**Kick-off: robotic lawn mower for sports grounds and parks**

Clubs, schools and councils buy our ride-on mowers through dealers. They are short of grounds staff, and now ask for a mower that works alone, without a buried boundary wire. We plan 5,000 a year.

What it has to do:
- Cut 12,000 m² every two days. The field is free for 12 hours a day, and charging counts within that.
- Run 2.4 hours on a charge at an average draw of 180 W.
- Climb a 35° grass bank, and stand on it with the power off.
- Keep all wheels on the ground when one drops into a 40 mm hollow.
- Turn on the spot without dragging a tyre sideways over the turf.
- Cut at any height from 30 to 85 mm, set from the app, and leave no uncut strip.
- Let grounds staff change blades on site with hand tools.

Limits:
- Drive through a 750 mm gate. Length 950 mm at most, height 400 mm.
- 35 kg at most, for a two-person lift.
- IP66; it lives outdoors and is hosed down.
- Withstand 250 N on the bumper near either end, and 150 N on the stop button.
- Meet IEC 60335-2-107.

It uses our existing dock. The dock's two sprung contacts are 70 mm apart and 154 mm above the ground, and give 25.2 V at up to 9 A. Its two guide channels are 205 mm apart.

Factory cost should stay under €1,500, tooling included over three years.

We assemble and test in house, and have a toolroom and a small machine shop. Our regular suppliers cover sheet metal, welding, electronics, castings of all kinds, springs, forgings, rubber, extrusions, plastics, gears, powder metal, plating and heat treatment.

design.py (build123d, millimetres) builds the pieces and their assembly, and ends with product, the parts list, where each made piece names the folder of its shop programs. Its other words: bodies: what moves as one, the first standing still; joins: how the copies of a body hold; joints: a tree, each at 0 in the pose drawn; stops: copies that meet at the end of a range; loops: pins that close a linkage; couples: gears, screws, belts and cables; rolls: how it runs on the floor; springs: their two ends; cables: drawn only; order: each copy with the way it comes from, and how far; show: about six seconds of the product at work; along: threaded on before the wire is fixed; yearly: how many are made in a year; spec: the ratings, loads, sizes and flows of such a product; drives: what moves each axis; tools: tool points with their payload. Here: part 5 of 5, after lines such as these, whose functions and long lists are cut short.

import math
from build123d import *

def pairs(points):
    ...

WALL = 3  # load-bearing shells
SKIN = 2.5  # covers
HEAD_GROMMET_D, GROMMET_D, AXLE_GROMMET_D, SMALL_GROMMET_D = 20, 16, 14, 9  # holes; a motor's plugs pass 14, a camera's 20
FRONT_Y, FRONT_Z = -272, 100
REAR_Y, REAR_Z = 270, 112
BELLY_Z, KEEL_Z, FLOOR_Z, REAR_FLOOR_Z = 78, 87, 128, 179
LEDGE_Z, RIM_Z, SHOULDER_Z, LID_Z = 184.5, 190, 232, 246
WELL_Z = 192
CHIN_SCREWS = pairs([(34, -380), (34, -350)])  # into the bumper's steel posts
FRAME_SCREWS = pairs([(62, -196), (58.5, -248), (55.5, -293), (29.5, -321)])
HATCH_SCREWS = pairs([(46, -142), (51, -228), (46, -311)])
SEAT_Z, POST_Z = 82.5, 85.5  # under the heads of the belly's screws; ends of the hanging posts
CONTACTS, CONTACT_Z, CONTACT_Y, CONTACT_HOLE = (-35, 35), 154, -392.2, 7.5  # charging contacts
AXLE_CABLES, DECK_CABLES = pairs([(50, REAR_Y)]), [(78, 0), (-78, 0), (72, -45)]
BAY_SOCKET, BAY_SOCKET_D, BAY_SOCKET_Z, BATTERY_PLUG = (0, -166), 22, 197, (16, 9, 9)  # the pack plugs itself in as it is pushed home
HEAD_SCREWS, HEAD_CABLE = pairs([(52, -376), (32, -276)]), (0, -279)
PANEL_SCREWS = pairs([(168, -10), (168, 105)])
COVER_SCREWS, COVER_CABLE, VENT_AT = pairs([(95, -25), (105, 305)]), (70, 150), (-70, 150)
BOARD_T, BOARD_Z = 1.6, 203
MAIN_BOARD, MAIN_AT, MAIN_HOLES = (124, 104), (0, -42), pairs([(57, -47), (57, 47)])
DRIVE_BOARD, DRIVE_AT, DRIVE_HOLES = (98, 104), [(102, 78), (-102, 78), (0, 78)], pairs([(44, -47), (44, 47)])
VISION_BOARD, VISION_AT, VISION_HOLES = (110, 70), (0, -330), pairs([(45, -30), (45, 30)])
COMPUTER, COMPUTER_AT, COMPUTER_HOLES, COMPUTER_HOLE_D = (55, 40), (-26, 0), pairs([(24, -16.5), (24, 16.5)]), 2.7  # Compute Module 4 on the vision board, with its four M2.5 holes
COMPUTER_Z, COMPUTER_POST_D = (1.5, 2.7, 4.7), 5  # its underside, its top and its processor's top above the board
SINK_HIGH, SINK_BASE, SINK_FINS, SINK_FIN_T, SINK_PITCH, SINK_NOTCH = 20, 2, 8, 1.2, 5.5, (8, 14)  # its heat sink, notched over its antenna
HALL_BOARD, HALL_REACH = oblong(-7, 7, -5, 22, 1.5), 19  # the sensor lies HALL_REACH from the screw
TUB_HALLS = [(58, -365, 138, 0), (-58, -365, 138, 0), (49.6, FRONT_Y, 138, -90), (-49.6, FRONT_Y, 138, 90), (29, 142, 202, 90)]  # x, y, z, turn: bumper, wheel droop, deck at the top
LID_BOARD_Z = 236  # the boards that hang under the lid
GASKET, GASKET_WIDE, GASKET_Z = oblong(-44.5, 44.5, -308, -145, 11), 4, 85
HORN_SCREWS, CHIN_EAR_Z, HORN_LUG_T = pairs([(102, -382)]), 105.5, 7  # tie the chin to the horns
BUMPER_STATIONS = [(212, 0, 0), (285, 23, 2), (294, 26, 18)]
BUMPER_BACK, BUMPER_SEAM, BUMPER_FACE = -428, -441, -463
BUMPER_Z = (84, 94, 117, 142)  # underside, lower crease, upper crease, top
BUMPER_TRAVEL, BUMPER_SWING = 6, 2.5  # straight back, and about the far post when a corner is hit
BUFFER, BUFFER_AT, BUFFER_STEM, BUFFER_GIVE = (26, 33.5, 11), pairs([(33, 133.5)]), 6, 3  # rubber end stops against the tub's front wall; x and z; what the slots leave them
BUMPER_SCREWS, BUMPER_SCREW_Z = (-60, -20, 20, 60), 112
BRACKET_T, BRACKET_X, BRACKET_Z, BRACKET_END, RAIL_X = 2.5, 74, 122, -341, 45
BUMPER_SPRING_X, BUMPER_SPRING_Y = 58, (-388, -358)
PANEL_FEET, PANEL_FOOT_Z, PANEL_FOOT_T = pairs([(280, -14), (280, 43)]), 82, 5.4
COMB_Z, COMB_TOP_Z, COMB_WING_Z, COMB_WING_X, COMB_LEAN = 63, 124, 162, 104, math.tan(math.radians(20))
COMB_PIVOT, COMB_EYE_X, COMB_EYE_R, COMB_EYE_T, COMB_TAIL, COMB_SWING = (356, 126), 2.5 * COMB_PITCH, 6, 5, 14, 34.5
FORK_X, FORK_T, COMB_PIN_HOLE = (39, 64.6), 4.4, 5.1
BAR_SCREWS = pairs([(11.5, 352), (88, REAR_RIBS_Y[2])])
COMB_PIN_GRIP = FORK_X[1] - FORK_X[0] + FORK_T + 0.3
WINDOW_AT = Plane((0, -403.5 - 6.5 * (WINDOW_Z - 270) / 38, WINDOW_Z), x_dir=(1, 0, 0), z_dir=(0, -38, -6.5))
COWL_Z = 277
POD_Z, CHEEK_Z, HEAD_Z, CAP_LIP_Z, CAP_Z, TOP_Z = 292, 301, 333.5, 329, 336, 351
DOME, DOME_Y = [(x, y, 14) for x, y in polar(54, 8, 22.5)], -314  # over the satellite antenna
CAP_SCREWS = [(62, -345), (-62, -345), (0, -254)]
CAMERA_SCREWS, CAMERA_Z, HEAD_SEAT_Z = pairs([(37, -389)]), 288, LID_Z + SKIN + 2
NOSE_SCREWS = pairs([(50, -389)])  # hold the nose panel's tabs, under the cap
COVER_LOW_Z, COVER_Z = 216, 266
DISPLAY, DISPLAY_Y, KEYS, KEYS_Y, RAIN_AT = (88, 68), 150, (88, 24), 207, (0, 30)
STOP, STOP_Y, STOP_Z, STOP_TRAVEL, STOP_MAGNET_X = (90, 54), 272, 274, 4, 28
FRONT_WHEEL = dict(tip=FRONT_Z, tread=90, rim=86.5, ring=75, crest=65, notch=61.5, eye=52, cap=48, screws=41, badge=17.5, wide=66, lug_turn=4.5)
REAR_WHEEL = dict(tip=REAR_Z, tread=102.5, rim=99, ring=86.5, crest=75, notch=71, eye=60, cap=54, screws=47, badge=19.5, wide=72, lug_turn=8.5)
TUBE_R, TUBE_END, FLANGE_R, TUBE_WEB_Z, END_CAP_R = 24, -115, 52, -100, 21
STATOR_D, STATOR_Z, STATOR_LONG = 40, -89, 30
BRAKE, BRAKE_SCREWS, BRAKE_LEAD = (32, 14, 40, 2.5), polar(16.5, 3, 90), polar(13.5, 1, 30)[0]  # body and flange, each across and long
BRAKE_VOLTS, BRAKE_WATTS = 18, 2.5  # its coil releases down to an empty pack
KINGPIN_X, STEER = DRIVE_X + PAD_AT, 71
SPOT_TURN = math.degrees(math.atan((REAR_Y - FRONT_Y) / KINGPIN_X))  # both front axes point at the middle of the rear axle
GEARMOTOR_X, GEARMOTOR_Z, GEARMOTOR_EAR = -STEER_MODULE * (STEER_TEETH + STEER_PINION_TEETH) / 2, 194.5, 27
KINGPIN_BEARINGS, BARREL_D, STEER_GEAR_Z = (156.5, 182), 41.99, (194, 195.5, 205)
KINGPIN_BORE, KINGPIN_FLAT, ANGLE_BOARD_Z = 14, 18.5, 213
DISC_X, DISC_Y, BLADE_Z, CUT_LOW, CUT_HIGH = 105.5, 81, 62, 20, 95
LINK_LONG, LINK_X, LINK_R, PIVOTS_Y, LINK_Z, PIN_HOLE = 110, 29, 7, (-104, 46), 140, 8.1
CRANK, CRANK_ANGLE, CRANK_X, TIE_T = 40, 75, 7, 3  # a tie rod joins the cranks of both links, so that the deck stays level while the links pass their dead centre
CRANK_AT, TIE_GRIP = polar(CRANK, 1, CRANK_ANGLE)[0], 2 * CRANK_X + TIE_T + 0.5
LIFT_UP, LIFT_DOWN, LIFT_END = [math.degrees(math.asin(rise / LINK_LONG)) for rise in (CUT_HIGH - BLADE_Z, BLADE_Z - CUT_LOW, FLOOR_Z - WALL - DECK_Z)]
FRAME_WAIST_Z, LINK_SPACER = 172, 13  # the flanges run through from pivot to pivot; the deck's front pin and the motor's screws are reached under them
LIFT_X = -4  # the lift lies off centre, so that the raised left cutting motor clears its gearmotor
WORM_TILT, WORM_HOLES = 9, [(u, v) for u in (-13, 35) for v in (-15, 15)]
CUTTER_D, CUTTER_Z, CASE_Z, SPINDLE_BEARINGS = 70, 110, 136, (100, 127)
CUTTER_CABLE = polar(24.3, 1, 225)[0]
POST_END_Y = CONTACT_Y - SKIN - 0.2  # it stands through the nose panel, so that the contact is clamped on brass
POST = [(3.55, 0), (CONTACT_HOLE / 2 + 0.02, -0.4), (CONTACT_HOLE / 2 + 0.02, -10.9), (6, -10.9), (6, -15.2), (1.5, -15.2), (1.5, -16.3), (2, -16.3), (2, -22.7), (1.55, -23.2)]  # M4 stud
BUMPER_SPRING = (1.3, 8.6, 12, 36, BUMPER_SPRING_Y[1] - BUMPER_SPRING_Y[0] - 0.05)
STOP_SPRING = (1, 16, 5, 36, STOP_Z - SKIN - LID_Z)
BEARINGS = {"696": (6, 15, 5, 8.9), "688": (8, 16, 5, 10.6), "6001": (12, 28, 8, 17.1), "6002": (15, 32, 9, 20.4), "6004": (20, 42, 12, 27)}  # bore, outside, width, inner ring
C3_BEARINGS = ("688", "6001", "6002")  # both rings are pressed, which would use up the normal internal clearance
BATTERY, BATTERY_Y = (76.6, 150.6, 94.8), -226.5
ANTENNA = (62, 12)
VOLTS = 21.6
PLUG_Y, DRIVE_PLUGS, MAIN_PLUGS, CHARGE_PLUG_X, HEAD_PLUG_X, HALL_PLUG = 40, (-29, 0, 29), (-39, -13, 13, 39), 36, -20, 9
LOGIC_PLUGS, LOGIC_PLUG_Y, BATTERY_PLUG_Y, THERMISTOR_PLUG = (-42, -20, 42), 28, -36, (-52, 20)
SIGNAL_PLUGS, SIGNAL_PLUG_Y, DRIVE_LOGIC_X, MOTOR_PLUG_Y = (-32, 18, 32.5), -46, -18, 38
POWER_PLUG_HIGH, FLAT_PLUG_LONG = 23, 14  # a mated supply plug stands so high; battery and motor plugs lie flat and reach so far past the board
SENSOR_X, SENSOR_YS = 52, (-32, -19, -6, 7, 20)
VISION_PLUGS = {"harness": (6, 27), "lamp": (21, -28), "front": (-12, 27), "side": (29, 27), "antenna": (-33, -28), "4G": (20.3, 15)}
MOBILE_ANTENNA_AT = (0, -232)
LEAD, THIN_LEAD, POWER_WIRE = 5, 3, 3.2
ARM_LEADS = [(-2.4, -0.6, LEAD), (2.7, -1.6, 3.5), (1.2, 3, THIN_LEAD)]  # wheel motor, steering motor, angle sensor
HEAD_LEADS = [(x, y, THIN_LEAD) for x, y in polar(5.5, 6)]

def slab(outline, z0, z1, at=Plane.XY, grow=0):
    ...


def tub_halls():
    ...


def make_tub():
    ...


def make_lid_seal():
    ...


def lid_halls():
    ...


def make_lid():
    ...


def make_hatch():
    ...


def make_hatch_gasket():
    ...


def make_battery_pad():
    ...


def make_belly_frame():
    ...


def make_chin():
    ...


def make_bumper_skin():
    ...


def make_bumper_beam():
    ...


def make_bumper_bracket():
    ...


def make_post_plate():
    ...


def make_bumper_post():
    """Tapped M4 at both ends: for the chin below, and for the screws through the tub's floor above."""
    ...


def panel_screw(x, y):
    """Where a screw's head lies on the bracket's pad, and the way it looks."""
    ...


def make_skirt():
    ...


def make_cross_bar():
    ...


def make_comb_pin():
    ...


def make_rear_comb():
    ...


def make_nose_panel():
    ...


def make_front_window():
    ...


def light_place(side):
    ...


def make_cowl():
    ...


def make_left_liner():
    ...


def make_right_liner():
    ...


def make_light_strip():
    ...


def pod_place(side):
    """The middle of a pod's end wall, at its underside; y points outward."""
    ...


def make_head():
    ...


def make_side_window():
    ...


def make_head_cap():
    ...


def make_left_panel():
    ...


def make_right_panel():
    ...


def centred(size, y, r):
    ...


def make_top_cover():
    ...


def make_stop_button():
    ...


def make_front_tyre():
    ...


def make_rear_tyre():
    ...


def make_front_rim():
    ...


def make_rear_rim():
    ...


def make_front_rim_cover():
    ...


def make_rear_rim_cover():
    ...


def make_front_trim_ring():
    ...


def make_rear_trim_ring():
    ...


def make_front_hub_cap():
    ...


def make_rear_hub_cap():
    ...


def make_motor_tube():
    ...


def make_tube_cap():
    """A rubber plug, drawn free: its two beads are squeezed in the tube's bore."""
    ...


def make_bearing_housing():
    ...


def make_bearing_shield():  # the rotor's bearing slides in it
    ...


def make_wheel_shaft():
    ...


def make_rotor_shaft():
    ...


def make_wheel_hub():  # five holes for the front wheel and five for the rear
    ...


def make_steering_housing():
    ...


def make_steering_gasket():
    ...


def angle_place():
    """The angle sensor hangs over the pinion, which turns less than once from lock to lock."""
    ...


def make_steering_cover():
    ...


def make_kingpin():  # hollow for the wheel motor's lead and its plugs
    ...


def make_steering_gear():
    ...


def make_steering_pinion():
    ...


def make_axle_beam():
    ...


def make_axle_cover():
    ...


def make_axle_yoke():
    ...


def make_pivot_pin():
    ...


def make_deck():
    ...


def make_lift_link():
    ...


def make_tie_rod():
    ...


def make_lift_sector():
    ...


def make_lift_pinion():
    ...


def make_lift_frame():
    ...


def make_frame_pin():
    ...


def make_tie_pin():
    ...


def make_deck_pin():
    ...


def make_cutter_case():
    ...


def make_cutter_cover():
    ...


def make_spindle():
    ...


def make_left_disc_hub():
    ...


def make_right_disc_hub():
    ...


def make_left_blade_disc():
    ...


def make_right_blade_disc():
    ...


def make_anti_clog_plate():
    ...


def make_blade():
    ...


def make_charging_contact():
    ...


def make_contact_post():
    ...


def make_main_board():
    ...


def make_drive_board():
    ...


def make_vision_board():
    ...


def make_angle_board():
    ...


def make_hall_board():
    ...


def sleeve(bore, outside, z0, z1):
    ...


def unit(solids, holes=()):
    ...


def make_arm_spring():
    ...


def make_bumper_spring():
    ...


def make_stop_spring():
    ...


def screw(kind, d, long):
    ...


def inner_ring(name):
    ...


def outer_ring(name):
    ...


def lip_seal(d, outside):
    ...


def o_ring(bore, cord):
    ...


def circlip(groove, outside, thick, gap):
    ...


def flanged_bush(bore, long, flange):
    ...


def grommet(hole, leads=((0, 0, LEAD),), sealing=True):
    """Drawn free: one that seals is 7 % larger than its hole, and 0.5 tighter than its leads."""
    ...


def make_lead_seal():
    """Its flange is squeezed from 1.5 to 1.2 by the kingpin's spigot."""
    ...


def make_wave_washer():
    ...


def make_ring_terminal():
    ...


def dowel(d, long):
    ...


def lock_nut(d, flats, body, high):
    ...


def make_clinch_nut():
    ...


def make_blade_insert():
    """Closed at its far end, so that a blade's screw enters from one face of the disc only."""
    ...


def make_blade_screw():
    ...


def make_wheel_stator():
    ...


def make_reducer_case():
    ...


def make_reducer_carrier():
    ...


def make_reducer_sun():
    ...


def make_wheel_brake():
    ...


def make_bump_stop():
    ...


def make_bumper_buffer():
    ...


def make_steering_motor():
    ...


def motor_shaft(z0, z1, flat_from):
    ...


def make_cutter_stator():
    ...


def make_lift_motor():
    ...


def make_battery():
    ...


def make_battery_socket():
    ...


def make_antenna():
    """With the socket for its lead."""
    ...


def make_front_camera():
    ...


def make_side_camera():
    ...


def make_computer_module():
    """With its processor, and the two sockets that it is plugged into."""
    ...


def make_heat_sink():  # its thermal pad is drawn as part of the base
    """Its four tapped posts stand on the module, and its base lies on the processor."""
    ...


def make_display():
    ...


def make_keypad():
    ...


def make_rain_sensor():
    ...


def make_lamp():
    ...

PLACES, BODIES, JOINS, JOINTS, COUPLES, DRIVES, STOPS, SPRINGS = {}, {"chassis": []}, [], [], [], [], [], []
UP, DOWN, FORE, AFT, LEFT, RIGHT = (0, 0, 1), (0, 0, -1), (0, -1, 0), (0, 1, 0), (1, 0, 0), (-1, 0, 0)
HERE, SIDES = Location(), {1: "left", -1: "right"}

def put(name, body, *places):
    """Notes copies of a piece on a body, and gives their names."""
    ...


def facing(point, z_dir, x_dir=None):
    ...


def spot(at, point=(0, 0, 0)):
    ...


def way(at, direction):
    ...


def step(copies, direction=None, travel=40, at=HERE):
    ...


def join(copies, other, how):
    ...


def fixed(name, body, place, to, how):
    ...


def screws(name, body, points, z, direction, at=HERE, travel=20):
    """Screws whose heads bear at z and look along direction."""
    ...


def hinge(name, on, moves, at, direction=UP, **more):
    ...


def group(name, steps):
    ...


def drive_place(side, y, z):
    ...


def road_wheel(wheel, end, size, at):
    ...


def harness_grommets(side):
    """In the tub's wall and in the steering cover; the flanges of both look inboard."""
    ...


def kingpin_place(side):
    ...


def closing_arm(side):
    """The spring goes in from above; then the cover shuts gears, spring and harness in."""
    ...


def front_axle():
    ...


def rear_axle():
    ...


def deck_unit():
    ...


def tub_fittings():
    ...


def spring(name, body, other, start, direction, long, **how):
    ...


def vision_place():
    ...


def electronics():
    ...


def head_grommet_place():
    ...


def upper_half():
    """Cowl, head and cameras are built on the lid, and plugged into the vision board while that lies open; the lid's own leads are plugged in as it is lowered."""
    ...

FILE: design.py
def nose_and_cap():
    """The antenna's lead waits in the open head, and is plugged in before the cap is laid on."""
    body = "chassis"
    nose, cap_copy = put("Nose panel", body), put("Head cap", body)
    return [step(nose, FORE, 40), screws("Small screw", body, NOSE_SCREWS, CAMERA_Z + SKIN, UP), step(fixed("Front window", body, WINDOW_AT.location, nose, "glue"), UP, 20, WINDOW_AT.location),
            step(put("Charging contact", body, *[facing((x, POST_END_Y, CONTACT_Z), FORE) for x in CONTACTS]), FORE, 30),
            group("head cap", [step(cap_copy), step(fixed("Antenna", body, Pos(0, DOME_Y, TOP_Z - SKIN - ANTENNA[1]), cap_copy, "glue"), DOWN)]), step(["@head cap"], UP, 25), screws("Screw", body, CAP_SCREWS, HEAD_Z - 3, UP)]


def underside():
    body = "chassis"
    beam, bracket = put("Bumper beam", "bumper"), put("Bumper bracket", "bumper")
    JOINTS.append({"name": "bumper", "type": "turn-slide", "on": body, "moves": "bumper", "at": [0, CHIN_SCREWS[-1][1], BRACKET_Z + 1], "axis": AFT, "about": UP,
                   "range": {"slide": [0, BUMPER_TRAVEL], "turn": [-BUMPER_SWING, BUMPER_SWING]}, "after": {"bumper.slide": CHIN_SCREWS[0][0] * math.sin(math.radians(BUMPER_SWING))}})
    buffers = join(put("Bumper buffer", "bumper", *[facing((x, BUMPER_BACK, z), AFT, LEFT) for x, z in BUFFER_AT]), beam, "snap")
    STOPS.extend({"joint": "bumper.slide", "at": at, "between": pair} for at, pair in ((0, [bracket[0], "Bumper post-3"]), (BUMPER_TRAVEL, [buffers[0], "Tub-1"])))
    springs = [c for side in SIDES for c in spring("Bumper spring", "bumper", body, (side * BUMPER_SPRING_X, BUMPER_SPRING_Y[0], BRACKET_Z + BRACKET_T / 2), AFT, BUMPER_SPRING[4])]
    magnets = join(put("Magnet", "bumper", *[Pos(x, y + HALL_REACH, BRACKET_Z + BRACKET_T) for x, y, *_ in TUB_HALLS[:2]]), bracket, "glue")
    return [group("bumper", [step(beam), step(fixed("Bumper skin", "bumper", HERE, beam, "weld"), FORE, 30), step(bracket, AFT, 20),
                             step(put("Screw", "bumper", *[facing((x, BUMPER_BACK + BRACKET_T, BUMPER_SCREW_Z), AFT) for x in BUMPER_SCREWS]), AFT, 20), step(magnets, UP, 10), step(buffers, AFT, 15)]),
            step(["@bumper"], DOWN, 160), step(springs, DOWN, 60), step(put("Chin", body), DOWN, 70), screws("Cover screw", body, CHIN_SCREWS, SEAT_Z, DOWN), screws("Cover screw", body, HORN_SCREWS, CHIN_EAR_Z, DOWN, travel=60),
            step(put("Battery pad", body, Pos(0, BATTERY_Y - 10, KEEL_Z + BATTERY[2])), DOWN, 120), step(put("Battery", body, Pos(0, BATTERY_Y, KEEL_Z)), DOWN, 120), step(put("Hatch gasket", body, Pos(0, 0, GASKET_Z)), DOWN, 20),
            step(put("Hatch", body), DOWN, 20), screws("Button screw", body, HATCH_SCREWS, SEAT_Z, DOWN)]


def rear_guard():
    """The comb hangs by its weight with its tails against the cross bar; the pins go in from the middle."""
    bar, comb, steps = put("Cross bar", "chassis"), put("Rear comb", "comb"), []
    hinge("comb", "chassis", "comb", Pos(0, *COMB_PIVOT), LEFT, range=[0, COMB_SWING], holds_by="load")
    STOPS.extend({"joint": "comb", "at": at, "between": comb + bar} for at in (0, COMB_SWING))
    for side in SIDES:
        at = facing((side * (FORK_X[0] - FORK_T / 2), *COMB_PIVOT), (side, 0, 0), (0, side, 0))
        pin = put("Comb pin", "chassis", at)
        steps += [{"put": pin, "path": [[-side * 34, 0, 0], [0, -32, -10], [0, 0, -70]]}, step(fixed("Comb clip", "chassis", at * Pos(0, 0, COMB_PIN_GRIP + 0.05) * Rot(0, 0, 180), pin, "snap"), DOWN, 12)]
    return [step(bar, DOWN, 130), screws("Screw", "chassis", BAR_SCREWS, REAR_FLOOR_Z - WALL, DOWN, travel=60), step(comb, tuple(Vector(0, -COMB_LEAN, -1).normalized()), 110), *steps]

def covers():
    """The display's lead waits on the lid, and is plugged in before the top cover is laid on."""
    body = "chassis"
    cover, button = put("Top cover", body), put("Stop button", "stop button", Pos(0, STOP_Y))
    JOINTS.append({"name": "stop button", "type": "slide", "on": body, "moves": "stop button", "at": [0, STOP_Y, COVER_Z], "axis": DOWN, "range": [0, STOP_TRAVEL]})
    STOPS.extend({"joint": "stop button", "at": at, "between": button + other} for at, other in ((0, cover), (STOP_TRAVEL, ["Lid-1"])))
    magnets = join(put("Large magnet", "stop button", *[Pos(side * STOP_MAGNET_X, STOP_Y, LID_Z + STOP_TRAVEL + 1) for side in SIDES]), button, "glue")
    fittings = [step(fixed(name, body, Pos(0, y, COVER_Z), cover, "glue"), UP, 15) for name, y in (("Display", DISPLAY_Y), ("Keypad", KEYS_Y), ("Rain sensor", RAIN_AT[1]))]
    feet = [facing(*panel_screw(*foot)) for foot in PANEL_FEET]
    return [*[step(put(f"{name.title()} panel", body), (side, 0, 0), 60) for side, name in SIDES.items()], *[step(put("Small screw", body, at), UP, 20, at) for at in feet], screws("Screw", body, PANEL_SCREWS, LID_Z + SKIN, UP),
            step(spring("Stop spring", body, "stop button", (0, STOP_Y, LID_Z), UP, STOP_SPRING[4]), UP, 20), group("stop button", [step(button), step(magnets, DOWN, 10)]), step(["@stop button"], UP),
            group("top cover", [step(cover), *fittings]), step(["@top cover"], UP, 70), screws("Screw", body, COVER_SCREWS, LID_Z + SKIN, UP, travel=30)]


TYRES = []
ORDER = [*tub_fittings(), *front_axle(), step(["@front axle"], DOWN, 160), screws("Screw", "chassis", FRAME_SCREWS, SEAT_Z, DOWN),
         *closing_arm(1), *closing_arm(-1), *rear_axle(), *deck_unit(), *electronics(), *upper_half(), *nose_and_cap(), *underside(), *rear_guard(), *covers(),
         *[s for end, size, y, z in (("Front", FRONT_WHEEL, FRONT_Y, FRONT_Z), ("Rear", REAR_WHEEL, REAR_Y, REAR_Z)) for side, name in SIDES.items() for s in road_wheel(f"{end.lower()} {name} wheel", end, size, drive_place(side, y, z))]]
join(["Battery pad-1", "Hatch gasket-1"], ["Tub-1"], "glue")

# Supply: the pack gives 21.6 V (25.2 full), 30 A at most, through its own protection and the socket in its bay; mowing takes 8 A on average.
#   Motor rail, 21.6 V 28 A, behind a 30 A fuse and the stop switch, which ramps it up in 6 ms (10 A): 20 A (26 peak) to the middle drive board, up to 20 A to each outer one, on two 23 A contacts a pole.
#   Logic rail, 21.6 V 1 A, behind a 3 A fuse and the power latch. The keypad's power key or the dock switches it on and the controller holds it; off, the pack feeds nothing.
#   From it the main board makes 5 V 3 A and 3.3 V 0.8 A for vision board, cameras, display, lamps, buzzer, antenna and sensors,
#   and each drive board 12 V for its gate drivers, and 5 V and 3.3 V for the motors' sensors and its controller.
#   Charging: the two nose contacts, 25.2 V 9 A, over the posts' ring terminals and a switch of two transistors back to back (1.3 W); the controller opens it each second to see that the dock is still there, and when the pack's thermistor says so.
# Stop: each of the button's two magnets, south pole down, pulls its sensor from 1.04 V down to 0.49 V; under 0.77 V, or with a broken lead, a comparator switches the motor rail off.
#   The drive boards stay alive and short the windings, which stops the discs; the controller keeps the rail off until it is restarted at the keypad.
# Left and right drive board: front wheel, rear wheel (4 A, 10 A peak) and steering motor (1 A, 3 A peak), each on a three-phase bridge; an output for each wheel's brake (0.14 A), which chops the rail down to the coil's voltage.
# Middle drive board: both cutter motors (10 A, 13 A peak) and the lift motor (0.5 A, on two legs of the second bridge, its encoder on that bridge's Hall inputs).
# Each motor's lead ends in a three-pole plug for 15 A (30 peak) and a signal plug for Hall sensors and brake; both pass the kingpin's bore and the grommets' holes, and these grommets are slit.
#   The front wheels' leads are torsion cable, with a loop under the steering cover.
# Main board inputs: Hall boards for bumper (2), wheel droop (2), deck at the top (1) and stop button (2); absolute steering angle (2); keypad, rain sensor, pack thermistor. There is no fan.
# Vision board, under the lid: front camera, side cameras, RTK receiver, 4G antenna and both lamps; one harness joins it to the main board.
# Leads end in the boards' keyed sockets, and run straight for the length of their plugs, which aren't drawn


def cable(d, *legs):
    """A lead through points (x, y, z); a body's name holds for the points after it."""
    body, through = "chassis", []
    for leg in legs:
        if isinstance(leg, str):
            body = leg
        else:
            through.append((body, Vector(leg[:3]), leg[3:]))
    ahead = lambda k: (through[min(k + 1, len(through) - 1)][1] - through[max(k - 1, 0)][1]).normalized()
    return {"d": d, "finish": "black rubber", "through": [[body, list(p), list(given[0]) if given else [round(v, 3) for v in ahead(k)]] for k, (body, p, given) in enumerate(through)]}


def plug(board_at, x, y, direction=UP):
    return (board_at[0] + x, board_at[1] + y, BOARD_Z + BOARD_T, direction)


def motor_plug(board_at, x):
    """Out of a socket that lies at a drive board's rear edge."""
    return [(board_at[0] + x, board_at[1] + y, BOARD_Z + BOARD_T + 2.7, AFT) for y in (MOTOR_PLUG_Y, DRIVE_BOARD[1] / 2 + FLAT_PLUG_LONG)]


def turning_forward(board_at, x):
    """The same, then up in a half turn."""
    start = motor_plug(board_at, x)
    u, v, w, _ = start[1]
    return [*start, (u, v + 15, w + 15, UP), (u, v, w + 30, FORE)]


def signal_lead(board_at, x):
    """The thin branch of a motor's lead, which leaves its sheath behind the plug."""
    socket = SIGNAL_PLUGS[DRIVE_PLUGS.index(x)]
    return cable(THIN_LEAD, plug(board_at, socket, SIGNAL_PLUG_Y), (board_at[0] + socket, board_at[1] - 28, 224, AFT), (board_at[0] + x + 4, board_at[1] + 45, 220, AFT), motor_plug(board_at, x)[1])


def supply_leads(k):
    """From the main board to a drive board: the motor rail's wires, two a pole, and the lead for logic rail and CAN."""
    (x, y), outlet, logic, top = DRIVE_AT[k], (MAIN_PLUGS[3], MAIN_PLUGS[0], MAIN_PLUGS[1])[k], (LOGIC_PLUGS[2], LOGIC_PLUGS[0], LOGIC_PLUGS[1])[k], BOARD_Z + BOARD_T + POWER_PLUG_HIGH
    wires = []
    for u, v in pairs([(2.85, 2.85), (2.85, -2.85)]):
        start, end = plug(MAIN_AT, outlet + u, PLUG_Y + v), plug((x, y), u, v - PLUG_Y, DOWN)
        wires.append(cable(POWER_WIRE, start, (*start[:2], top, UP), ((start[0] + end[0]) / 2, (start[1] + end[1]) / 2, top + 11.5 + v / 2), (*end[:2], top, DOWN), end))
    start, end = plug(MAIN_AT, logic, LOGIC_PLUG_Y), plug((x, y), DRIVE_LOGIC_X, SIGNAL_PLUG_Y, DOWN)
    return [*wires, cable(THIN_LEAD, start, ((start[0] + end[0]) / 2 + (-8 if k == 2 else 0), (start[1] + end[1]) / 2, 226), end)]


def brake_lead(body, at):
    """Through the tube's web, to the motor's lead on the stator."""
    return cable(2, body, *[(*spot(at, (*BRAKE_LEAD, z)), way(at, UP)) for z in (TUBE_WEB_Z, STATOR_Z - 4)])


def passing(place, lead=(0, 0), sense=1):
    """Two points on a lead's way through a grommet: toward its flange, or with sense -1 away from it."""
    return [(*spot(place, (*lead[:2], z)), way(place, (0, 0, sense))) for z in (-2, WALL + 2)[::sense]]


def hall_lead(place):
    return (*spot(place, (0, HALL_PLUG, BOARD_T)), way(place, UP))


def vision_plug(name, side=-1):
    x, y = VISION_PLUGS[name]
    return (*spot(vision_place(), (-side * x, y, BOARD_T)), UP)


def to_vision(k, name, side=-1):
    """Down through the lid in the grommet's bore k, under the heat sink where that is in the way, and up into a socket of the vision board."""
    inlet, socket = passing(head_grommet_place(), (HEAD_LEADS[k][0], -HEAD_LEADS[k][1])), vision_plug(name, side)
    middle, low = (inlet[1][0] + socket[0]) / 2, LID_BOARD_Z - BOARD_T - COMPUTER_Z[2] - SINK_HIGH - 9 - 4 * k
    if socket[0] > 0 and socket[1] < VISION_AT[1]:
        return [*inlet, (middle, VISION_AT[1] + 20, low, FORE), (socket[0], socket[1] + 15, low, FORE), (*socket[:2], low + 15, UP), socket]
    return [*inlet, (middle, (inlet[1][1] + socket[1]) / 2, 218 - 2 * k), socket]


def down_the_head(k):
    return (HEAD_CABLE[0] + HEAD_LEADS[k][0], HEAD_CABLE[1] + HEAD_LEADS[k][1], COWL_Z + 5, DOWN)


def side_cables(s):
    name, at, out, sensor = SIDES[s], DRIVE_AT[s < 0], (s, 0, 0), lambda k: plug(MAIN_AT, s * SENSOR_X, SENSOR_YS[k], DOWN)
    (wall, cover), middle, pod, (cx, cy) = harness_grommets(s), DRIVE_AT[2], lambda *p: tuple(pod_place(s).from_local_coords(p)), CUTTER_CABLE
    to_arm = lambda k: [(s * (56 + 5 * k), -120, 216 + 6 * k, FORE), (s * (49 + 5 * k), -200, 184 + 4 * k), *passing(wall, ARM_LEADS[k], -1),
                        (s * (100 - 3 * k), -233 - k, 180 + 3 * k), (s * (94 + 3 * k), (cover.position.Y - 233) / 2, 200 + 2 * k), name + " arm", *passing(cover, ARM_LEADS[k], -1)]
    bumper, droop, stop, angle = tub_halls()[s < 0], tub_halls()[2 + (s < 0)], lid_halls()[s < 0], kingpin_place(s) * angle_place()
    housed = lambda *points: [tuple(spot(kingpin_place(s), p)) for p in points]
    inward = lambda point: (*point[:3], [-v for v in point[3]])
    return [cable(LEAD, *turning_forward(at, s * DRIVE_PLUGS[0]), (s * 72, 90, 227, FORE), *to_arm(0), *housed((-44, -18, 212), (-22, -22, 214), (4, -25, 216), (22, -14, 217), (17, -2, 217)), name + " knuckle",
                  (s * KINGPIN_X, FRONT_Y, 202, DOWN), (s * KINGPIN_X, FRONT_Y, FRONT_Z + 16, DOWN)),
            cable(ARM_LEADS[1][2], *turning_forward(at, 0), (s * 90, 90, 228, FORE), *to_arm(1), *housed((-59, -23, 205), (-62, -27, 190), (-63, -24, 168), (-62, -18, 152))),
            *[signal_lead(at, x) for x in DRIVE_PLUGS], brake_lead(name + " knuckle", drive_place(s, FRONT_Y, FRONT_Z)), brake_lead("rear axle", drive_place(s, REAR_Y, REAR_Z)),
            cable(LEAD, *motor_plug(at, s * DRIVE_PLUGS[2]), (s * 110, 185, 214), (s * 56, 245, 220, AFT), *passing(Pos(s * AXLE_CABLES[0][0], REAR_Y, REAR_FLOOR_Z), sense=-1), "rear axle", (s * AXLE_CABLES[0][0], REAR_Y, REAR_Z + 40, DOWN),
                  (s * 76, REAR_Y, REAR_Z + 12, out), (s * 125, REAR_Y, REAR_Z + 35, out), (s * 178, REAR_Y, REAR_Z + 37, out), (s * KINGPIN_X, REAR_Y, REAR_Z + 28, DOWN), (s * KINGPIN_X, REAR_Y, REAR_Z + 16, DOWN)),
            cable(LEAD, *turning_forward(middle, s * DRIVE_PLUGS[2]), (s * 40, 90, 228, FORE), (s * 70, 18, 218), *passing(Pos(s * DECK_CABLES[0][0], 0, WELL_Z), sense=-1), (s * 86, 26, 174), (s * 128, 34, 176), (s * 142, 62, 178), (s * 112, 76, 176),
                  "deck", (s * (DISC_X + cx), DISC_Y + cy, CASE_Z + 5, DOWN), (s * (DISC_X + cx), DISC_Y + cy, CUTTER_Z + 17, DOWN)),
            cable(THIN_LEAD, (s * CONTACTS[1], POST_END_Y - POST[4][1] + 2, CONTACT_Z + 11, UP), (s * 52, -340, 194, AFT), (s * 40, -200, 208, AFT), (s * 36, -110, 222, AFT), plug(MAIN_AT, s * CHARGE_PLUG_X, -PLUG_Y, DOWN)),
            cable(THIN_LEAD, hall_lead(bumper), (s * 60, -320, 190), (s * 56, -280, 200, AFT), (s * 42, -110, 216, AFT), sensor(0)),
            cable(THIN_LEAD, hall_lead(droop), (s * 57, FRONT_Y, 180, UP), (s * 34, -200, 202, AFT), (s * 46, -110, 219, AFT), sensor(1)),
            cable(THIN_LEAD, hall_lead(stop), (s * 40, 240, 220, FORE), (s * 90, 205, 226), (s * 50, 150, 226, FORE), (s * 51, 20, 220, FORE), sensor(2)),
            cable(THIN_LEAD, inward(sensor(3)), (s * 60, -60, 230, FORE), *to_arm(2), *housed((-45, -12, 209.5), (-27, -6, 209.5), (-28, 7, 209.5)), (*spot(angle, (4, HALL_PLUG, BOARD_T + 2.2)), way(angle, RIGHT))),
            cable(THIN_LEAD, pod(0, -18, 26), pod(0, -36, 24), (s * 14, -300, 306), down_the_head(4 + (s > 0)), *to_vision(4 + (s > 0), "side", s)),
            cable(THIN_LEAD, tuple(light_place(s).from_local_coords((-s * 30, 3.6, 5))), tuple(light_place(s).from_local_coords((-s * 30, 22, 8))), (s * 86, -335, 250), (s * 32, -302, 262), (s * 11, -285, 263), *to_vision(3 * (s < 0), "lamp", s))]


CABLES = [*side_cables(1), *side_cables(-1),
          *[cable(4, (x, BAY_SOCKET[1] + 10, BAY_SOCKET_Z + 1, AFT), *[(x, MAIN_AT[1] + y, BOARD_Z + BOARD_T + 4, AFT) for y in (-MAIN_BOARD[1] / 2 - FLAT_PLUG_LONG, BATTERY_PLUG_Y)]) for x in (3.6, -3.6)],
          cable(2, (*BAY_SOCKET, BAY_SOCKET_Z + 5, UP), (-20, -140, 216), (-58, -70, 222, AFT), plug(MAIN_AT, *THERMISTOR_PLUG, DOWN)),
          *[lead for k in range(3) for lead in supply_leads(k)], *[signal_lead(DRIVE_AT[2], x) for x in DRIVE_PLUGS],
          cable(LEAD, *turning_forward(DRIVE_AT[2], 0), (20, 90, 229, FORE), (68, -22, 222, FORE), *passing(Pos(*DECK_CABLES[2], WELL_Z), sense=-1), (62, -22, 176, AFT), (LIFT_X + 60, 28, 184, AFT), (LIFT_X + 61.5, 48, 175.5)),
          cable(LEAD, plug(MAIN_AT, HEAD_PLUG_X, -PLUG_Y), (-16, -110, 226, FORE), (24, -160, 224), (-24, -215, 214), (-10, -275, 204, FORE), vision_plug("harness")),
          cable(THIN_LEAD, (0, CAMERA_SCREWS[0][1] + 8, CAMERA_Z + 9, AFT), (-2, -300, 299, AFT), down_the_head(2), *to_vision(2, "front")),
          cable(THIN_LEAD, (15, DOME_Y, TOP_Z - SKIN - ANTENNA[1] - 5, DOWN), (22, -335, 312), (42, -325, 304), (26, -298, 304), (7, -280, 300), down_the_head(1), *to_vision(1, "antenna")),
          cable(1.2, (*MOBILE_ANTENNA_AT, LID_Z - WALL - 0.3, DOWN), (-34, -290, 222, FORE), vision_plug("4G")),
          cable(LEAD, plug(MAIN_AT, MAIN_PLUGS[2], PLUG_Y), (22, 30, 228, AFT), (84, 70, 220), (56, 120, 220, AFT), *passing(Pos(*COVER_CABLE, LID_Z - WALL)),
                (86, 142, 258), (108, 112, 256), (80, 88, 255), (56, 116, 255), (48, 144, 256), (30, DISPLAY_Y, COVER_Z - 9.5, RIGHT)),
          cable(1, (0, KEYS_Y, COVER_Z - 0.6, DOWN), (0, 195, 254, FORE), (0, DISPLAY_Y + 24, COVER_Z - 7, UP)),
          cable(THIN_LEAD, (*RAIN_AT, COVER_Z - 8, DOWN), (0, 50, 251, AFT), (0, DISPLAY_Y - 34, 251, AFT), (0, DISPLAY_Y - 24, COVER_Z - 7, UP)),
          cable(THIN_LEAD, hall_lead(tub_halls()[4]), (46, 120, 226, FORE), (46, 10, 222, FORE), plug(MAIN_AT, SENSOR_X, SENSOR_YS[4], DOWN))]

# ---------------------------------------------------------------- the product

ORANGE, BLACK, GREY, CAST = "#f47521 plastic", "#19191a plastic", "#38383a plastic", "#2a2a2c paint"
MADE = [("PC-ABS", BLACK, "Tub, Lid, Hatch"),
        ("PP-GF30", BLACK, "Chin, Skirt, Cross bar, Rear comb, Deck"),
        ("PP", GREY, "Bumper skin, Bumper beam"),
        ("ASA", ORANGE, "Cowl, Head, Head cap, Left liner, Right liner, Left panel, Right panel, Front trim ring, Rear trim ring"),
        ("ASA", GREY, "Nose panel, Top cover, Front hub cap, Rear hub cap"),
        ("ASA", "#d01c1c plastic", "Stop button"),
        ("PC", "#55565a plastic", "Front window"), ("PC", BLACK, "Side window"), ("PC", "#eceef0 plastic", "Light strip"),
        ("PA6-GF30", BLACK, "Front rim, Rear rim, Front rim cover, Rear rim cover, Steering cover, Axle cover, Lift link, Lift sector, Left blade disc, Right blade disc"),
        ("PA6-GF30", GREY, "Anti-clog plate"),
        ("rubber EPDM", "#2c2c2d rubber", "Front tyre, Rear tyre, Tube cap"),
        ("foam", "black foam", "Lid seal, Hatch gasket, Steering gasket, Battery pad"),  # closed-cell EPDM sponge
        ("aluminium A380", CAST, "Belly frame, Motor tube, Steering housing, Axle beam"),
        ("aluminium A380", "aluminium", "Bearing housing, Wheel hub, Cutter case, Cutter cover"),
        ("steel DC01", "zinc steel", "Axle yoke, Lift frame, Tie rod"), ("structural steel S355", "zinc steel", "Bumper bracket, Post plate, Bumper post"),
        ("stainless steel 303", "stainless steel", "Wheel shaft, Kingpin, Spindle"), ("stainless steel 304", "stainless steel", "Pivot pin, Frame pin, Deck pin, Tie pin, Comb pin"),
        ("case-hardening steel 16MnCr5", "steel", "Rotor shaft"),
        ("sintered steel", "steel", "Steering gear, Steering pinion, Bearing shield"), ("sintered stainless steel", "stainless steel", "Lift pinion, Left disc hub, Right disc hub"),
        ("stainless steel 420", "stainless steel", "Blade"), ("brass C260", "nickel", "Charging contact"), ("brass C360", "brass", "Contact post"),
        ("stainless steel 304", "stainless steel", "Arm spring, Bumper spring, Stop spring"),
        ("FR4", "green", "Main board, Drive board, Vision board, Hall board, Angle board")]
WHEEL_MOTOR = "frameless brushless motor 40 x 30, 21.6 V 65 W, 0.13 N m, Hall sensors"
CUTTER_MOTOR = "frameless brushless motor 70 x 12, 21.6 V 180 W, 0.6 N m, Hall sensors"
REDUCER = "planetary reducer 42 mm, three stages, 64:1, 15 N m, flange with two dowels"
WHEEL_BRAKE = f"spring-applied holding brake 32 x 14, {BRAKE_VOLTS} V {BRAKE_WATTS} W, 0.15 N m"
STEERING_MOTOR = "flat brushless planetary gear motor 42 x 60, 104:1, 24 V 30 W, 28 rpm, 4.5 N m, Hall sensors"
LIFT_MOTOR = "worm gear motor 58 x 40, 24 V, 10 rpm, 3.5 N m, self-locking, Hall encoder, sealed"
BLACKENED, STAINLESS = {"finish": "blackened steel"}, {"material": "stainless steel", "finish": "stainless steel"}


def bought(name, material, finish, grams, **more):
    return {"bought": name, "material": material, "finish": finish, "grams": grams, **more}


BOUGHT = {
    # Every screw with a metric thread has a nylon locking patch
    "Screw": {"bought": "TAPPING 4.2x13", **BLACKENED}, "Small screw": {"bought": "TAPPING 2.9x9.5", **BLACKENED},
    "Housing screw": {"bought": "ISO4762 M4x14"}, "Motor screw": {"bought": "ISO4762 M4x12"}, "Pad screw": {"bought": "ISO4762 M5x12", **BLACKENED},
    "Wheel screw": {"bought": "ISO7380 M5x16", **BLACKENED}, "Button screw": {"bought": "ISO7380 M4x10", **BLACKENED}, "Disc screw": {"bought": "ISO7380 M4x8", **BLACKENED},
    "Lift motor screw": {"bought": "ISO7380 M4x6"}, "Cover screw": {"bought": "ISO7045 M4x12", **BLACKENED}, "Short screw": {"bought": "ISO7045 M4x10"},
    "Blade screw": bought("shoulder screw M4, shoulder 6 x 1.5, with locking patch", "stainless steel", "blackened steel", 2, threads=[{"male": True, "d": 4, "pitch": 0.7, "from": [0, 0, 0], "to": [0, 0, -4.5]}]),
    "Blade insert": bought("closed threaded insert M4, 5 x 6, thread 5 deep", "brass", "brass", 0.5, threads=[{"male": False, "d": 4, "pitch": 0.7, "from": [0, 0, 0], "to": [0, 0, -5]}]),
    "Spindle nut": {"bought": "ISO7040 M8", **BLACKENED}, "Clinch nut": {"bought": "CLINCH M4"}, "Insert": {"bought": "INSERT M4x6"}, "Terminal nut": {"bought": "ISO10511 M4"},
    "Brake screw": {"bought": "ISO4762 M3x8"}, "Hub screw": {"bought": "ISO7380 M6x12"}, "Yoke screw": {"bought": "ISO7380 M5x10", **STAINLESS}, "Yoke insert": {"bought": "INSERT M5x8"},
    "Module screw": {"bought": "ISO7045 M2.5x8"}, "Module spacer": bought("nylon spacer 2.7 x 5 x 1.5", "nylon", "white plastic", 0.03),
    "Computer module": bought("Compute Module 4 CM4102008 with two DF40 sockets, 5 V 3.6 W", "FR4", "green plastic", 12),
    "Heat sink": bought("finned heat sink 55 x 40 x 20 for the Compute Module 4, with thermal pad, 10 K/W", "aluminium", "black paint", 36,
                        threads=[{"male": False, "d": 2.5, "pitch": 0.45, "from": [x, y, COMPUTER_Z[1]], "to": [x, y, COMPUTER_Z[2] + SINK_BASE]} for x, y in COMPUTER_HOLES]),
    "Hinge pin": {"bought": "ISO2338 10x90", **STAINLESS},
    "Hub washer": bought("large washer ISO 7093, 6.4 x 18 x 1.6", "steel", "zinc steel", 2.8), "Bearing spacer": bought("ground spacer ring 15.1 x 20 x 6", "steel", "steel", 6.4),
    "Angle magnet": bought("disc magnet 6 x 3, magnetised across", "neodymium", "nickel", 0.6),
    "Bump stop": bought("rubber buffer cap 11.4 x 11, bore 7, 70 Shore A", "rubber EPDM", "black rubber", 1.1), "Bumper buffer": bought(f"push-in rubber buffer {BUFFER[0]} x {BUFFER[2]} x {BUFFER[1]}, hole {BUFFER_STEM}, 90 Shore A", "rubber EPDM", "black rubber", 11),
    "Wheel brake": bought(WHEEL_BRAKE, "steel, copper", "steel", 65), "Brake hub": bought(WHEEL_BRAKE, "steel", "steel", 6),
    "Battery socket": bought("blind-mate battery socket, two blades for 40 A and two signal pins, with leads", "nylon, copper", BLACK, 14),
    "Link clip": {"bought": "DIN6799 7", **STAINLESS}, "Comb clip": {"bought": "DIN6799 4", **STAINLESS}, "Magnet": {"bought": "MAGNET 6x3"}, "Large magnet": {"bought": "MAGNET 10x5"}, "Sealing washer": {"bought": "NYLON M4"},
    "Drive O-ring": {"bought": "ORING 48x2"}, "Cutter O-ring": {"bought": "ORING 66x2"},
    **{f"Bearing {name}-2RS {ring_name} ring": {"bought": f"BEARING {name}-2RS" + (" C3" if name in C3_BEARINGS else ""), "material": "steel", "finish": "steel"} for name in BEARINGS for ring_name in ("outer", "inner")},
    "Wheel circlip": bought("shaft circlip DIN 471 15 x 1", "spring steel", "blackened steel", 0.7),
    "Kingpin circlip": bought("shaft circlip DIN 471 20 x 1.2", "spring steel", "blackened steel", 1.3),
    "Pivot circlip": bought("shaft circlip DIN 471 12 x 1", "stainless spring steel", "stainless steel", 0.5),
    "Wheel seal": bought("rotary shaft seal 20 x 32 x 7, type AS, nbr", "rubber NBR", "black rubber", 7),
    "Kingpin seal": bought("rotary shaft seal 25 x 42 x 7, type AS, nbr", "rubber NBR", "black rubber", 11),
    "Spindle seal": bought("rotary shaft seal 12 x 22 x 7, type AS, nbr", "rubber NBR", "black rubber", 4),
    "Arm bush": bought("flanged plain bush 10 x 12 x 10, flange 18, plastic", "acetal", GREY, 0.7),
    "Pivot bush": bought("flanged plain bush 12 x 14 x 15, flange 20, plastic", "acetal", GREY, 1.1),
    "Link spacer": bought("nylon spacer 8.3 x 14 x 13", "nylon", "white plastic", 1.5),
    "Kingpin bush": bought("slit nylon cable bush, hole 14, bore 12, 6 long", "nylon", BLACK, 0.3),
    "Wave washer": bought("wave spring washer for bearing 6001, 27.6 x 23 x 0.3, 40 N", "spring steel", "steel", 0.4, flexible=True),
    **{name: bought(f"{what}, EPDM", "rubber EPDM", "black rubber", grams) for name, what, grams in (
        ("Grommet", "slit sealing grommet IP67, hole 16, wall 3, for a 5 mm cable", 2), ("Motor grommet", "sealing grommet IP67, hole 9, wall 3, for a 5 mm cable", 0.7),
        ("Harness grommet", "slit sealing grommet IP67, hole 16, wall 3, for three cables", 2),
        ("Head grommet", "slit sealing grommet IP67, hole 20, wall 3, for six cables", 3), ("Open grommet", "slit open grommet, hole 14, bore 10, wall 3", 0.9),
        ("Lead seal", "flanged cable seal, hole 8, for a 5 mm cable", 0.4), ("Post seal", "sealing washer 7.5 x 12 x 1.5", 0.1))},
    "Vent": bought("self-adhesive vent 19 mm, IP67", "acrylic membrane on nylon", "white plastic", 0.1),
    "Ring terminal": bought("crimp ring terminal M4, bare, 1.5-2.5 mm2", "copper, tinned", "tin", 0.7),
    "Mobile antenna": bought("self-adhesive 4G antenna 80 x 20, with U.FL lead", "polyimide, copper", BLACK, 1),
    "Wheel stator": bought(WHEEL_MOTOR, "laminated silicon steel, copper", "copper", 185), "Wheel rotor": bought(WHEEL_MOTOR, "steel ring with neodymium magnets", "nickel", 80),
    "Cutter stator": bought(CUTTER_MOTOR, "laminated silicon steel, copper", "copper", 235), "Cutter rotor": bought(CUTTER_MOTOR, "steel ring with neodymium magnets", "nickel", 115),
    "Reducer case": bought(REDUCER, "steel", "steel", 240), "Reducer sun": bought(REDUCER, "steel", "steel", 18), "Reducer carrier": bought(REDUCER, "steel", "steel", 95),
    "Steering motor": bought(STEERING_MOTOR, "steel", "steel", 400), "Steering motor shaft": bought(STEERING_MOTOR, "steel", "steel", 10),
    "Lift motor": bought(LIFT_MOTOR, "zinc, steel", "zinc steel", 390, threads=[{"male": False, "d": 4, "pitch": 0.7, "from": [-u, v, 0], "to": [-u, v, -6]} for u, v in WORM_HOLES]),
    "Lift motor shaft": bought(LIFT_MOTOR, "steel", "steel", 18.7),
    "Battery": bought("lithium-ion battery pack 21.6 V 20 Ah, 30 A, with protection circuit, fuse and thermistor", "cells in a plastic case", BLACK, 2650),
    "Front camera": bought("camera module, colour and time of flight, 5 V 2 W, sealed IP67", "aluminium, glass", "#9a9ca0 plastic", 45),
    "Side camera": bought("fisheye camera module 5 V 0.5 W, sealed IP67", "plastic, glass", BLACK, 12),
    "Antenna": bought("three-band RTK receiver with patch antenna 62 x 12, 5 V 0.6 W, sealed IP67", "ceramic, steel", "steel", 90),
    "Display": bought("3.5 inch colour display with cover glass, 5 V 0.8 W, potted", "glass", BLACK, 60),
    "Keypad": bought("membrane keypad, power key and 4 keys", "polyester", BLACK, 3), "Rain sensor": bought("rain sensor with two electrodes, 3.3 V", "plastic, stainless steel", BLACK, 5),
    "Lamp": bought("LED strip 76 mm, white, 5 V 0.5 W, potted", "FR4", "white plastic", 2)}

product = {
    "name": "Segway Navimow robotic lawn mower",
    "yearly": 5000,
    "pieces": {**{name: {"folder": name.lower().replace(" ", "_").replace("-", "_"), "material": material, "finish": finish} for material, finish, names in MADE for name in names.split(", ")}, **BOUGHT},
    "bodies": BODIES, "joins": JOINS, "joints": JOINTS, "stops": STOPS, "couples": COUPLES, "springs": SPRINGS, "drives": DRIVES, "cables": CABLES, "order": ORDER,
    "loops": [{"between": ["chassis", "rear link"], "at": [LIFT_X, PIVOTS_Y[1], LINK_Z], "axis": LEFT},
              {"between": ["rear link", "tie rod"], "at": [LIFT_X + CRANK_X, PIVOTS_Y[1] + CRANK_AT[0], LINK_Z + CRANK_AT[1]], "axis": LEFT}],
    "rolls": {"along": FORE, "wheels": TYRES},
    "tools": [{"on": f"{name.title()} blade disc-1", "at": [side * DISC_X, DISC_Y, BLADE_Z], "payload_kg": 0} for side, name in SIDES.items()],
    "show": [{"move": {"lift": -LIFT_DOWN, "float": 0}, "seconds": 1},
             {"move": {"roll": 450, "lift": -LIFT_DOWN, "float": 6, "left cutter": 1440, "right cutter": -1440}, "seconds": 2, "steady": True},
             {"move": {"lift": -10, "float": 0, "left steering": 50, "right steering": 35, "left cutter": 2160, "right cutter": -2160}, "seconds": 1},
             {"move": {"lift": -10, "float": 0, "left steering": -SPOT_TURN, "right steering": SPOT_TURN, "left cutter": 2880, "right cutter": -2880}, "seconds": 1.4},
             {"move": {"roll": 600, "lift": LIFT_UP, "float": 0, "left steering": 0, "right steering": 0}, "seconds": 1.3}],
    "spec": {"size": [850, 610, 351], "grams": 29800, "volts": VOLTS, "watts": 180, "ip": 66, "run_hours": 2.4,
             "loads": [{"on": "Bumper skin-1", "newtons": 250, "way": AFT, "at": [BUMPER_STATIONS[0][0], BUMPER_FACE, BUMPER_Z[2]]}, {"on": "Stop button-1", "newtons": 150, "way": DOWN, "at": [0, STOP_Y, STOP_Z]}]}}


def copies(name, piece):
    return [at * piece for at in PLACES[name]]


if __name__ == "__main__":
    assembly = Compound(children=[
        *copies("Tub", make_tub()),  # Tub
        *copies("Lid", make_lid()),  # Lid
        *copies("Hatch", make_hatch()),  # Hatch
        *copies("Chin", make_chin()),  # Chin
        *copies("Skirt", make_skirt()),  # Skirt
        *copies("Cross bar", make_cross_bar()),  # Cross bar
        *copies("Rear comb", make_rear_comb()),  # Rear comb
        *copies("Deck", make_deck()),  # Deck
        *copies("Bumper skin", make_bumper_skin()),  # Bumper skin
        *copies("Bumper beam", make_bumper_beam()),  # Bumper beam
        *copies("Cowl", make_cowl()),  # Cowl
        *copies("Head", make_head()),  # Head
        *copies("Head cap", make_head_cap()),  # Head cap
        *copies("Left liner", make_left_liner()),  # Left liner
        *copies("Right liner", make_right_liner()),  # Right liner
        *copies("Left panel", make_left_panel()),  # Left panel
        *copies("Right panel", make_right_panel()),  # Right panel
        *copies("Front trim ring", make_front_trim_ring()),  # Front trim ring
        *copies("Rear trim ring", make_rear_trim_ring()),  # Rear trim ring
        *copies("Nose panel", make_nose_panel()),  # Nose panel
        *copies("Top cover", make_top_cover()),  # Top cover
        *copies("Front hub cap", make_front_hub_cap()),  # Front hub cap
        *copies("Rear hub cap", make_rear_hub_cap()),  # Rear hub cap
        *copies("Stop button", make_stop_button()),  # Stop button
        *copies("Front window", make_front_window()),  # Front window
        *copies("Side window", make_side_window()),  # Side window
        *copies("Light strip", make_light_strip()),  # Light strip
        *copies("Front rim", make_front_rim()),  # Front rim
        *copies("Rear rim", make_rear_rim()),  # Rear rim
        *copies("Front rim cover", make_front_rim_cover()),  # Front rim cover
        *copies("Rear rim cover", make_rear_rim_cover()),  # Rear rim cover
        *copies("Tube cap", make_tube_cap()),  # Tube cap
        *copies("Steering cover", make_steering_cover()),  # Steering cover
        *copies("Axle cover", make_axle_cover()),  # Axle cover
        *copies("Lift link", make_lift_link()),  # Lift link
        *copies("Lift sector", make_lift_sector()),  # Lift sector
        *copies("Left blade disc", make_left_blade_disc()),  # Left blade disc
        *copies("Right blade disc", make_right_blade_disc()),  # Right blade disc
        *copies("Anti-clog plate", make_anti_clog_plate()),  # Anti-clog plate
        *copies("Front tyre", make_front_tyre()),  # Front tyre
        *copies("Rear tyre", make_rear_tyre()),  # Rear tyre
        *copies("Lid seal", make_lid_seal()),  # Lid seal
        *copies("Hatch gasket", make_hatch_gasket()),  # Hatch gasket
        *copies("Steering gasket", make_steering_gasket()),  # Steering gasket
        *copies("Battery pad", make_battery_pad()),  # Battery pad
        *copies("Belly frame", make_belly_frame()),  # Belly frame
        *copies("Motor tube", make_motor_tube()),  # Motor tube
        *copies("Steering housing", make_steering_housing()),  # Steering housing
        *copies("Axle beam", make_axle_beam()),  # Axle beam
        *copies("Bearing housing", make_bearing_housing()),  # Bearing housing
        *copies("Wheel hub", make_wheel_hub()),  # Wheel hub
        *copies("Cutter case", make_cutter_case()),  # Cutter case
        *copies("Cutter cover", make_cutter_cover()),  # Cutter cover
        *copies("Axle yoke", make_axle_yoke()),  # Axle yoke
        *copies("Lift frame", make_lift_frame()),  # Lift frame
        *copies("Tie rod", make_tie_rod()),  # Tie rod
        *copies("Bumper bracket", make_bumper_bracket()),  # Bumper bracket
        *copies("Post plate", make_post_plate()),  # Post plate
        *copies("Bumper post", make_bumper_post()),  # Bumper post
        *copies("Wheel shaft", make_wheel_shaft()),  # Wheel shaft
        *copies("Kingpin", make_kingpin()),  # Kingpin
        *copies("Spindle", make_spindle()),  # Spindle
        *copies("Pivot pin", make_pivot_pin()),  # Pivot pin
        *copies("Frame pin", make_frame_pin()),  # Frame pin
        *copies("Deck pin", make_deck_pin()),  # Deck pin
        *copies("Tie pin", make_tie_pin()),  # Tie pin
        *copies("Comb pin", make_comb_pin()),  # Comb pin
        *copies("Rotor shaft", make_rotor_shaft()),  # Rotor shaft
        *copies("Steering gear", make_steering_gear()),  # Steering gear
        *copies("Steering pinion", make_steering_pinion()),  # Steering pinion
        *copies("Bearing shield", make_bearing_shield()),  # Bearing shield
        *copies("Lift pinion", make_lift_pinion()),  # Lift pinion
        *copies("Left disc hub", make_left_disc_hub()),  # Left disc hub
        *copies("Right disc hub", make_right_disc_hub()),  # Right disc hub
        *copies("Blade", make_blade()),  # Blade
        *copies("Charging contact", make_charging_contact()),  # Charging contact
        *copies("Contact post", make_contact_post()),  # Contact post
        *copies("Arm spring", make_arm_spring()),  # Arm spring
        *copies("Bumper spring", make_bumper_spring()),  # Bumper spring
        *copies("Stop spring", make_stop_spring()),  # Stop spring
        *copies("Main board", make_main_board()),  # Main board
        *copies("Drive board", make_drive_board()),  # Drive board
        *copies("Vision board", make_vision_board()),  # Vision board
        *copies("Hall board", make_hall_board()),  # Hall board
        *copies("Angle board", make_angle_board()),  # Angle board
        *copies("Screw", screw("TAPPING", 4.2, 13)),  # Screw
        *copies("Small screw", screw("TAPPING", 2.9, 9.5)),  # Small screw
        *copies("Housing screw", screw("ISO4762", 4, 14)),  # Housing screw
        *copies("Motor screw", screw("ISO4762", 4, 12)),  # Motor screw
        *copies("Pad screw", screw("ISO4762", 5, 12)),  # Pad screw
        *copies("Wheel screw", screw("ISO7380", 5, 16)),  # Wheel screw
        *copies("Button screw", screw("ISO7380", 4, 10)),  # Button screw
        *copies("Disc screw", screw("ISO7380", 4, 8)),  # Disc screw
        *copies("Lift motor screw", screw("ISO7380", 4, 6)),  # Lift motor screw
        *copies("Cover screw", screw("ISO7045", 4, 12)),  # Cover screw
        *copies("Short screw", screw("ISO7045", 4, 10)),  # Short screw
        *copies("Brake screw", screw("ISO4762", 3, 8)),  # Brake screw
        *copies("Hub screw", screw("ISO7380", 6, 12)),  # Hub screw
        *copies("Yoke screw", screw("ISO7380", 5, 10)),  # Yoke screw
        *copies("Hub washer", sleeve(6.4, 18, 0, 1.6)),  # Hub washer
        *copies("Blade screw", make_blade_screw()),  # Blade screw
        *copies("Spindle nut", lock_nut(8, 13, 6.8, 9.2)),  # Spindle nut
        *copies("Clinch nut", make_clinch_nut()),  # Clinch nut
        *copies("Insert", sleeve(4, 5, -6, 0)),  # Insert
        *copies("Blade insert", make_blade_insert()),  # Blade insert
        *copies("Yoke insert", sleeve(5, 6, -8, 0)),  # Yoke insert
        *copies("Terminal nut", lock_nut(4, 7, 3.4, 5)),  # Terminal nut
        *copies("Hinge pin", dowel(10, 90)),  # Hinge pin
        *copies("Link clip", circlip(7, 14, 0.9, 6)),  # Link clip
        *copies("Comb clip", circlip(4, 9, 0.7, 3.4)),  # Comb clip
        *copies("Magnet", sleeve(0, 6, 0, 3)),  # Magnet
        *copies("Large magnet", sleeve(0, 10, 0, 5)),  # Large magnet
        *copies("Angle magnet", sleeve(0, 6, 0, 3)),  # Angle magnet
        *copies("Sealing washer", sleeve(4.3, 9, 0, 0.8)),  # Sealing washer
        *copies("Drive O-ring", o_ring(48, 2)),  # Drive O-ring
        *copies("Cutter O-ring", o_ring(66, 2)),  # Cutter O-ring
        *copies("Bearing 696-2RS outer ring", outer_ring("696")),  # Bearing 696-2RS outer ring
        *copies("Bearing 696-2RS inner ring", inner_ring("696")),  # Bearing 696-2RS inner ring
        *copies("Bearing 688-2RS outer ring", outer_ring("688")),  # Bearing 688-2RS outer ring
        *copies("Bearing 688-2RS inner ring", inner_ring("688")),  # Bearing 688-2RS inner ring
        *copies("Bearing 6001-2RS outer ring", outer_ring("6001")),  # Bearing 6001-2RS outer ring
        *copies("Bearing 6001-2RS inner ring", inner_ring("6001")),  # Bearing 6001-2RS inner ring
        *copies("Bearing 6002-2RS outer ring", outer_ring("6002")),  # Bearing 6002-2RS outer ring
        *copies("Bearing 6002-2RS inner ring", inner_ring("6002")),  # Bearing 6002-2RS inner ring
        *copies("Bearing 6004-2RS outer ring", outer_ring("6004")),  # Bearing 6004-2RS outer ring
        *copies("Bearing 6004-2RS inner ring", inner_ring("6004")),  # Bearing 6004-2RS inner ring
        *copies("Wheel circlip", circlip(14.3, 18.6, 1, 3.3)),  # Wheel circlip
        *copies("Kingpin circlip", circlip(19, 24, 1.2, 3.6)),  # Kingpin circlip
        *copies("Pivot circlip", circlip(11.5, 15, 1, 2.5)),  # Pivot circlip
        *copies("Wheel seal", lip_seal(20, 32)),  # Wheel seal
        *copies("Kingpin seal", lip_seal(25, 42)),  # Kingpin seal
        *copies("Spindle seal", lip_seal(12, 22)),  # Spindle seal
        *copies("Arm bush", flanged_bush(10, 10, 18)),  # Arm bush
        *copies("Pivot bush", flanged_bush(12, 15, 20)),  # Pivot bush
        *copies("Link spacer", sleeve(8.3, 14, 0, LINK_SPACER)),  # Link spacer
        *copies("Bearing spacer", sleeve(15.1, 20, 0, 6)),  # Bearing spacer
        *copies("Bump stop", make_bump_stop()),  # Bump stop
        *copies("Bumper buffer", make_bumper_buffer()),  # Bumper buffer
        *copies("Kingpin bush", unit([sleeve(12, KINGPIN_BORE + 0.04, -6, 0), sleeve(12, 16.6, 0, 1)])),  # Kingpin bush
        *copies("Wave washer", make_wave_washer()),  # Wave washer
        *copies("Grommet", grommet(GROMMET_D)),  # Grommet
        *copies("Motor grommet", grommet(SMALL_GROMMET_D)),  # Motor grommet
        *copies("Harness grommet", grommet(GROMMET_D, ARM_LEADS)),  # Harness grommet
        *copies("Head grommet", grommet(HEAD_GROMMET_D, HEAD_LEADS)),  # Head grommet
        *copies("Open grommet", grommet(AXLE_GROMMET_D, [(0, 0, 2 * LEAD)], False)),  # Open grommet
        *copies("Lead seal", make_lead_seal()),  # Lead seal
        *copies("Post seal", sleeve(7.5, 12, 0, 1.5)),  # Post seal
        *copies("Vent", sleeve(0, 19, 0, 0.3)),  # Vent
        *copies("Ring terminal", make_ring_terminal()),  # Ring terminal
        *copies("Mobile antenna", unit(slab(centred((80, 20), 0, 1), 0, 0.3))),  # Mobile antenna
        *copies("Wheel stator", make_wheel_stator()),  # Wheel stator
        *copies("Wheel rotor", sleeve(8, 23, 0, STATOR_LONG)),  # Wheel rotor
        *copies("Cutter stator", make_cutter_stator()),  # Cutter stator
        *copies("Cutter rotor", sleeve(14, 43, 0, 12)),  # Cutter rotor
        *copies("Reducer case", make_reducer_case()),  # Reducer case
        *copies("Reducer sun", make_reducer_sun()),  # Reducer sun
        *copies("Reducer carrier", make_reducer_carrier()),  # Reducer carrier
        *copies("Wheel brake", make_wheel_brake()),  # Wheel brake
        *copies("Brake hub", sleeve(6.04, 13.8, -7, -0.5)),  # Brake hub
        *copies("Steering motor", make_steering_motor()),  # Steering motor
        *copies("Steering motor shaft", motor_shaft(-11.9, STEER_GEAR_Z[2] - GEARMOTOR_Z, 0.8)),  # Steering motor shaft
        *copies("Lift motor", make_lift_motor()),  # Lift motor
        *copies("Lift motor shaft", motor_shaft(-33, 15, 3)),  # Lift motor shaft
        *copies("Battery", make_battery()),  # Battery
        *copies("Battery socket", make_battery_socket()),  # Battery socket
        *copies("Front camera", make_front_camera()),  # Front camera
        *copies("Side camera", make_side_camera()),  # Side camera
        *copies("Antenna", make_antenna()),  # Antenna
        *copies("Display", make_display()),  # Display
        *copies("Keypad", make_keypad()),  # Keypad
        *copies("Rain sensor", make_rain_sensor()),  # Rain sensor
        *copies("Lamp", make_lamp()),  # Lamp
        *copies("Computer module", make_computer_module()),  # Computer module
        *copies("Heat sink", make_heat_sink()),  # Heat sink
        *copies("Module spacer", sleeve(COMPUTER_HOLE_D, COMPUTER_POST_D, 0, COMPUTER_Z[0])),  # Module spacer
        *copies("Module screw", screw("ISO7045", 2.5, 8)),  # Module screw
    ])
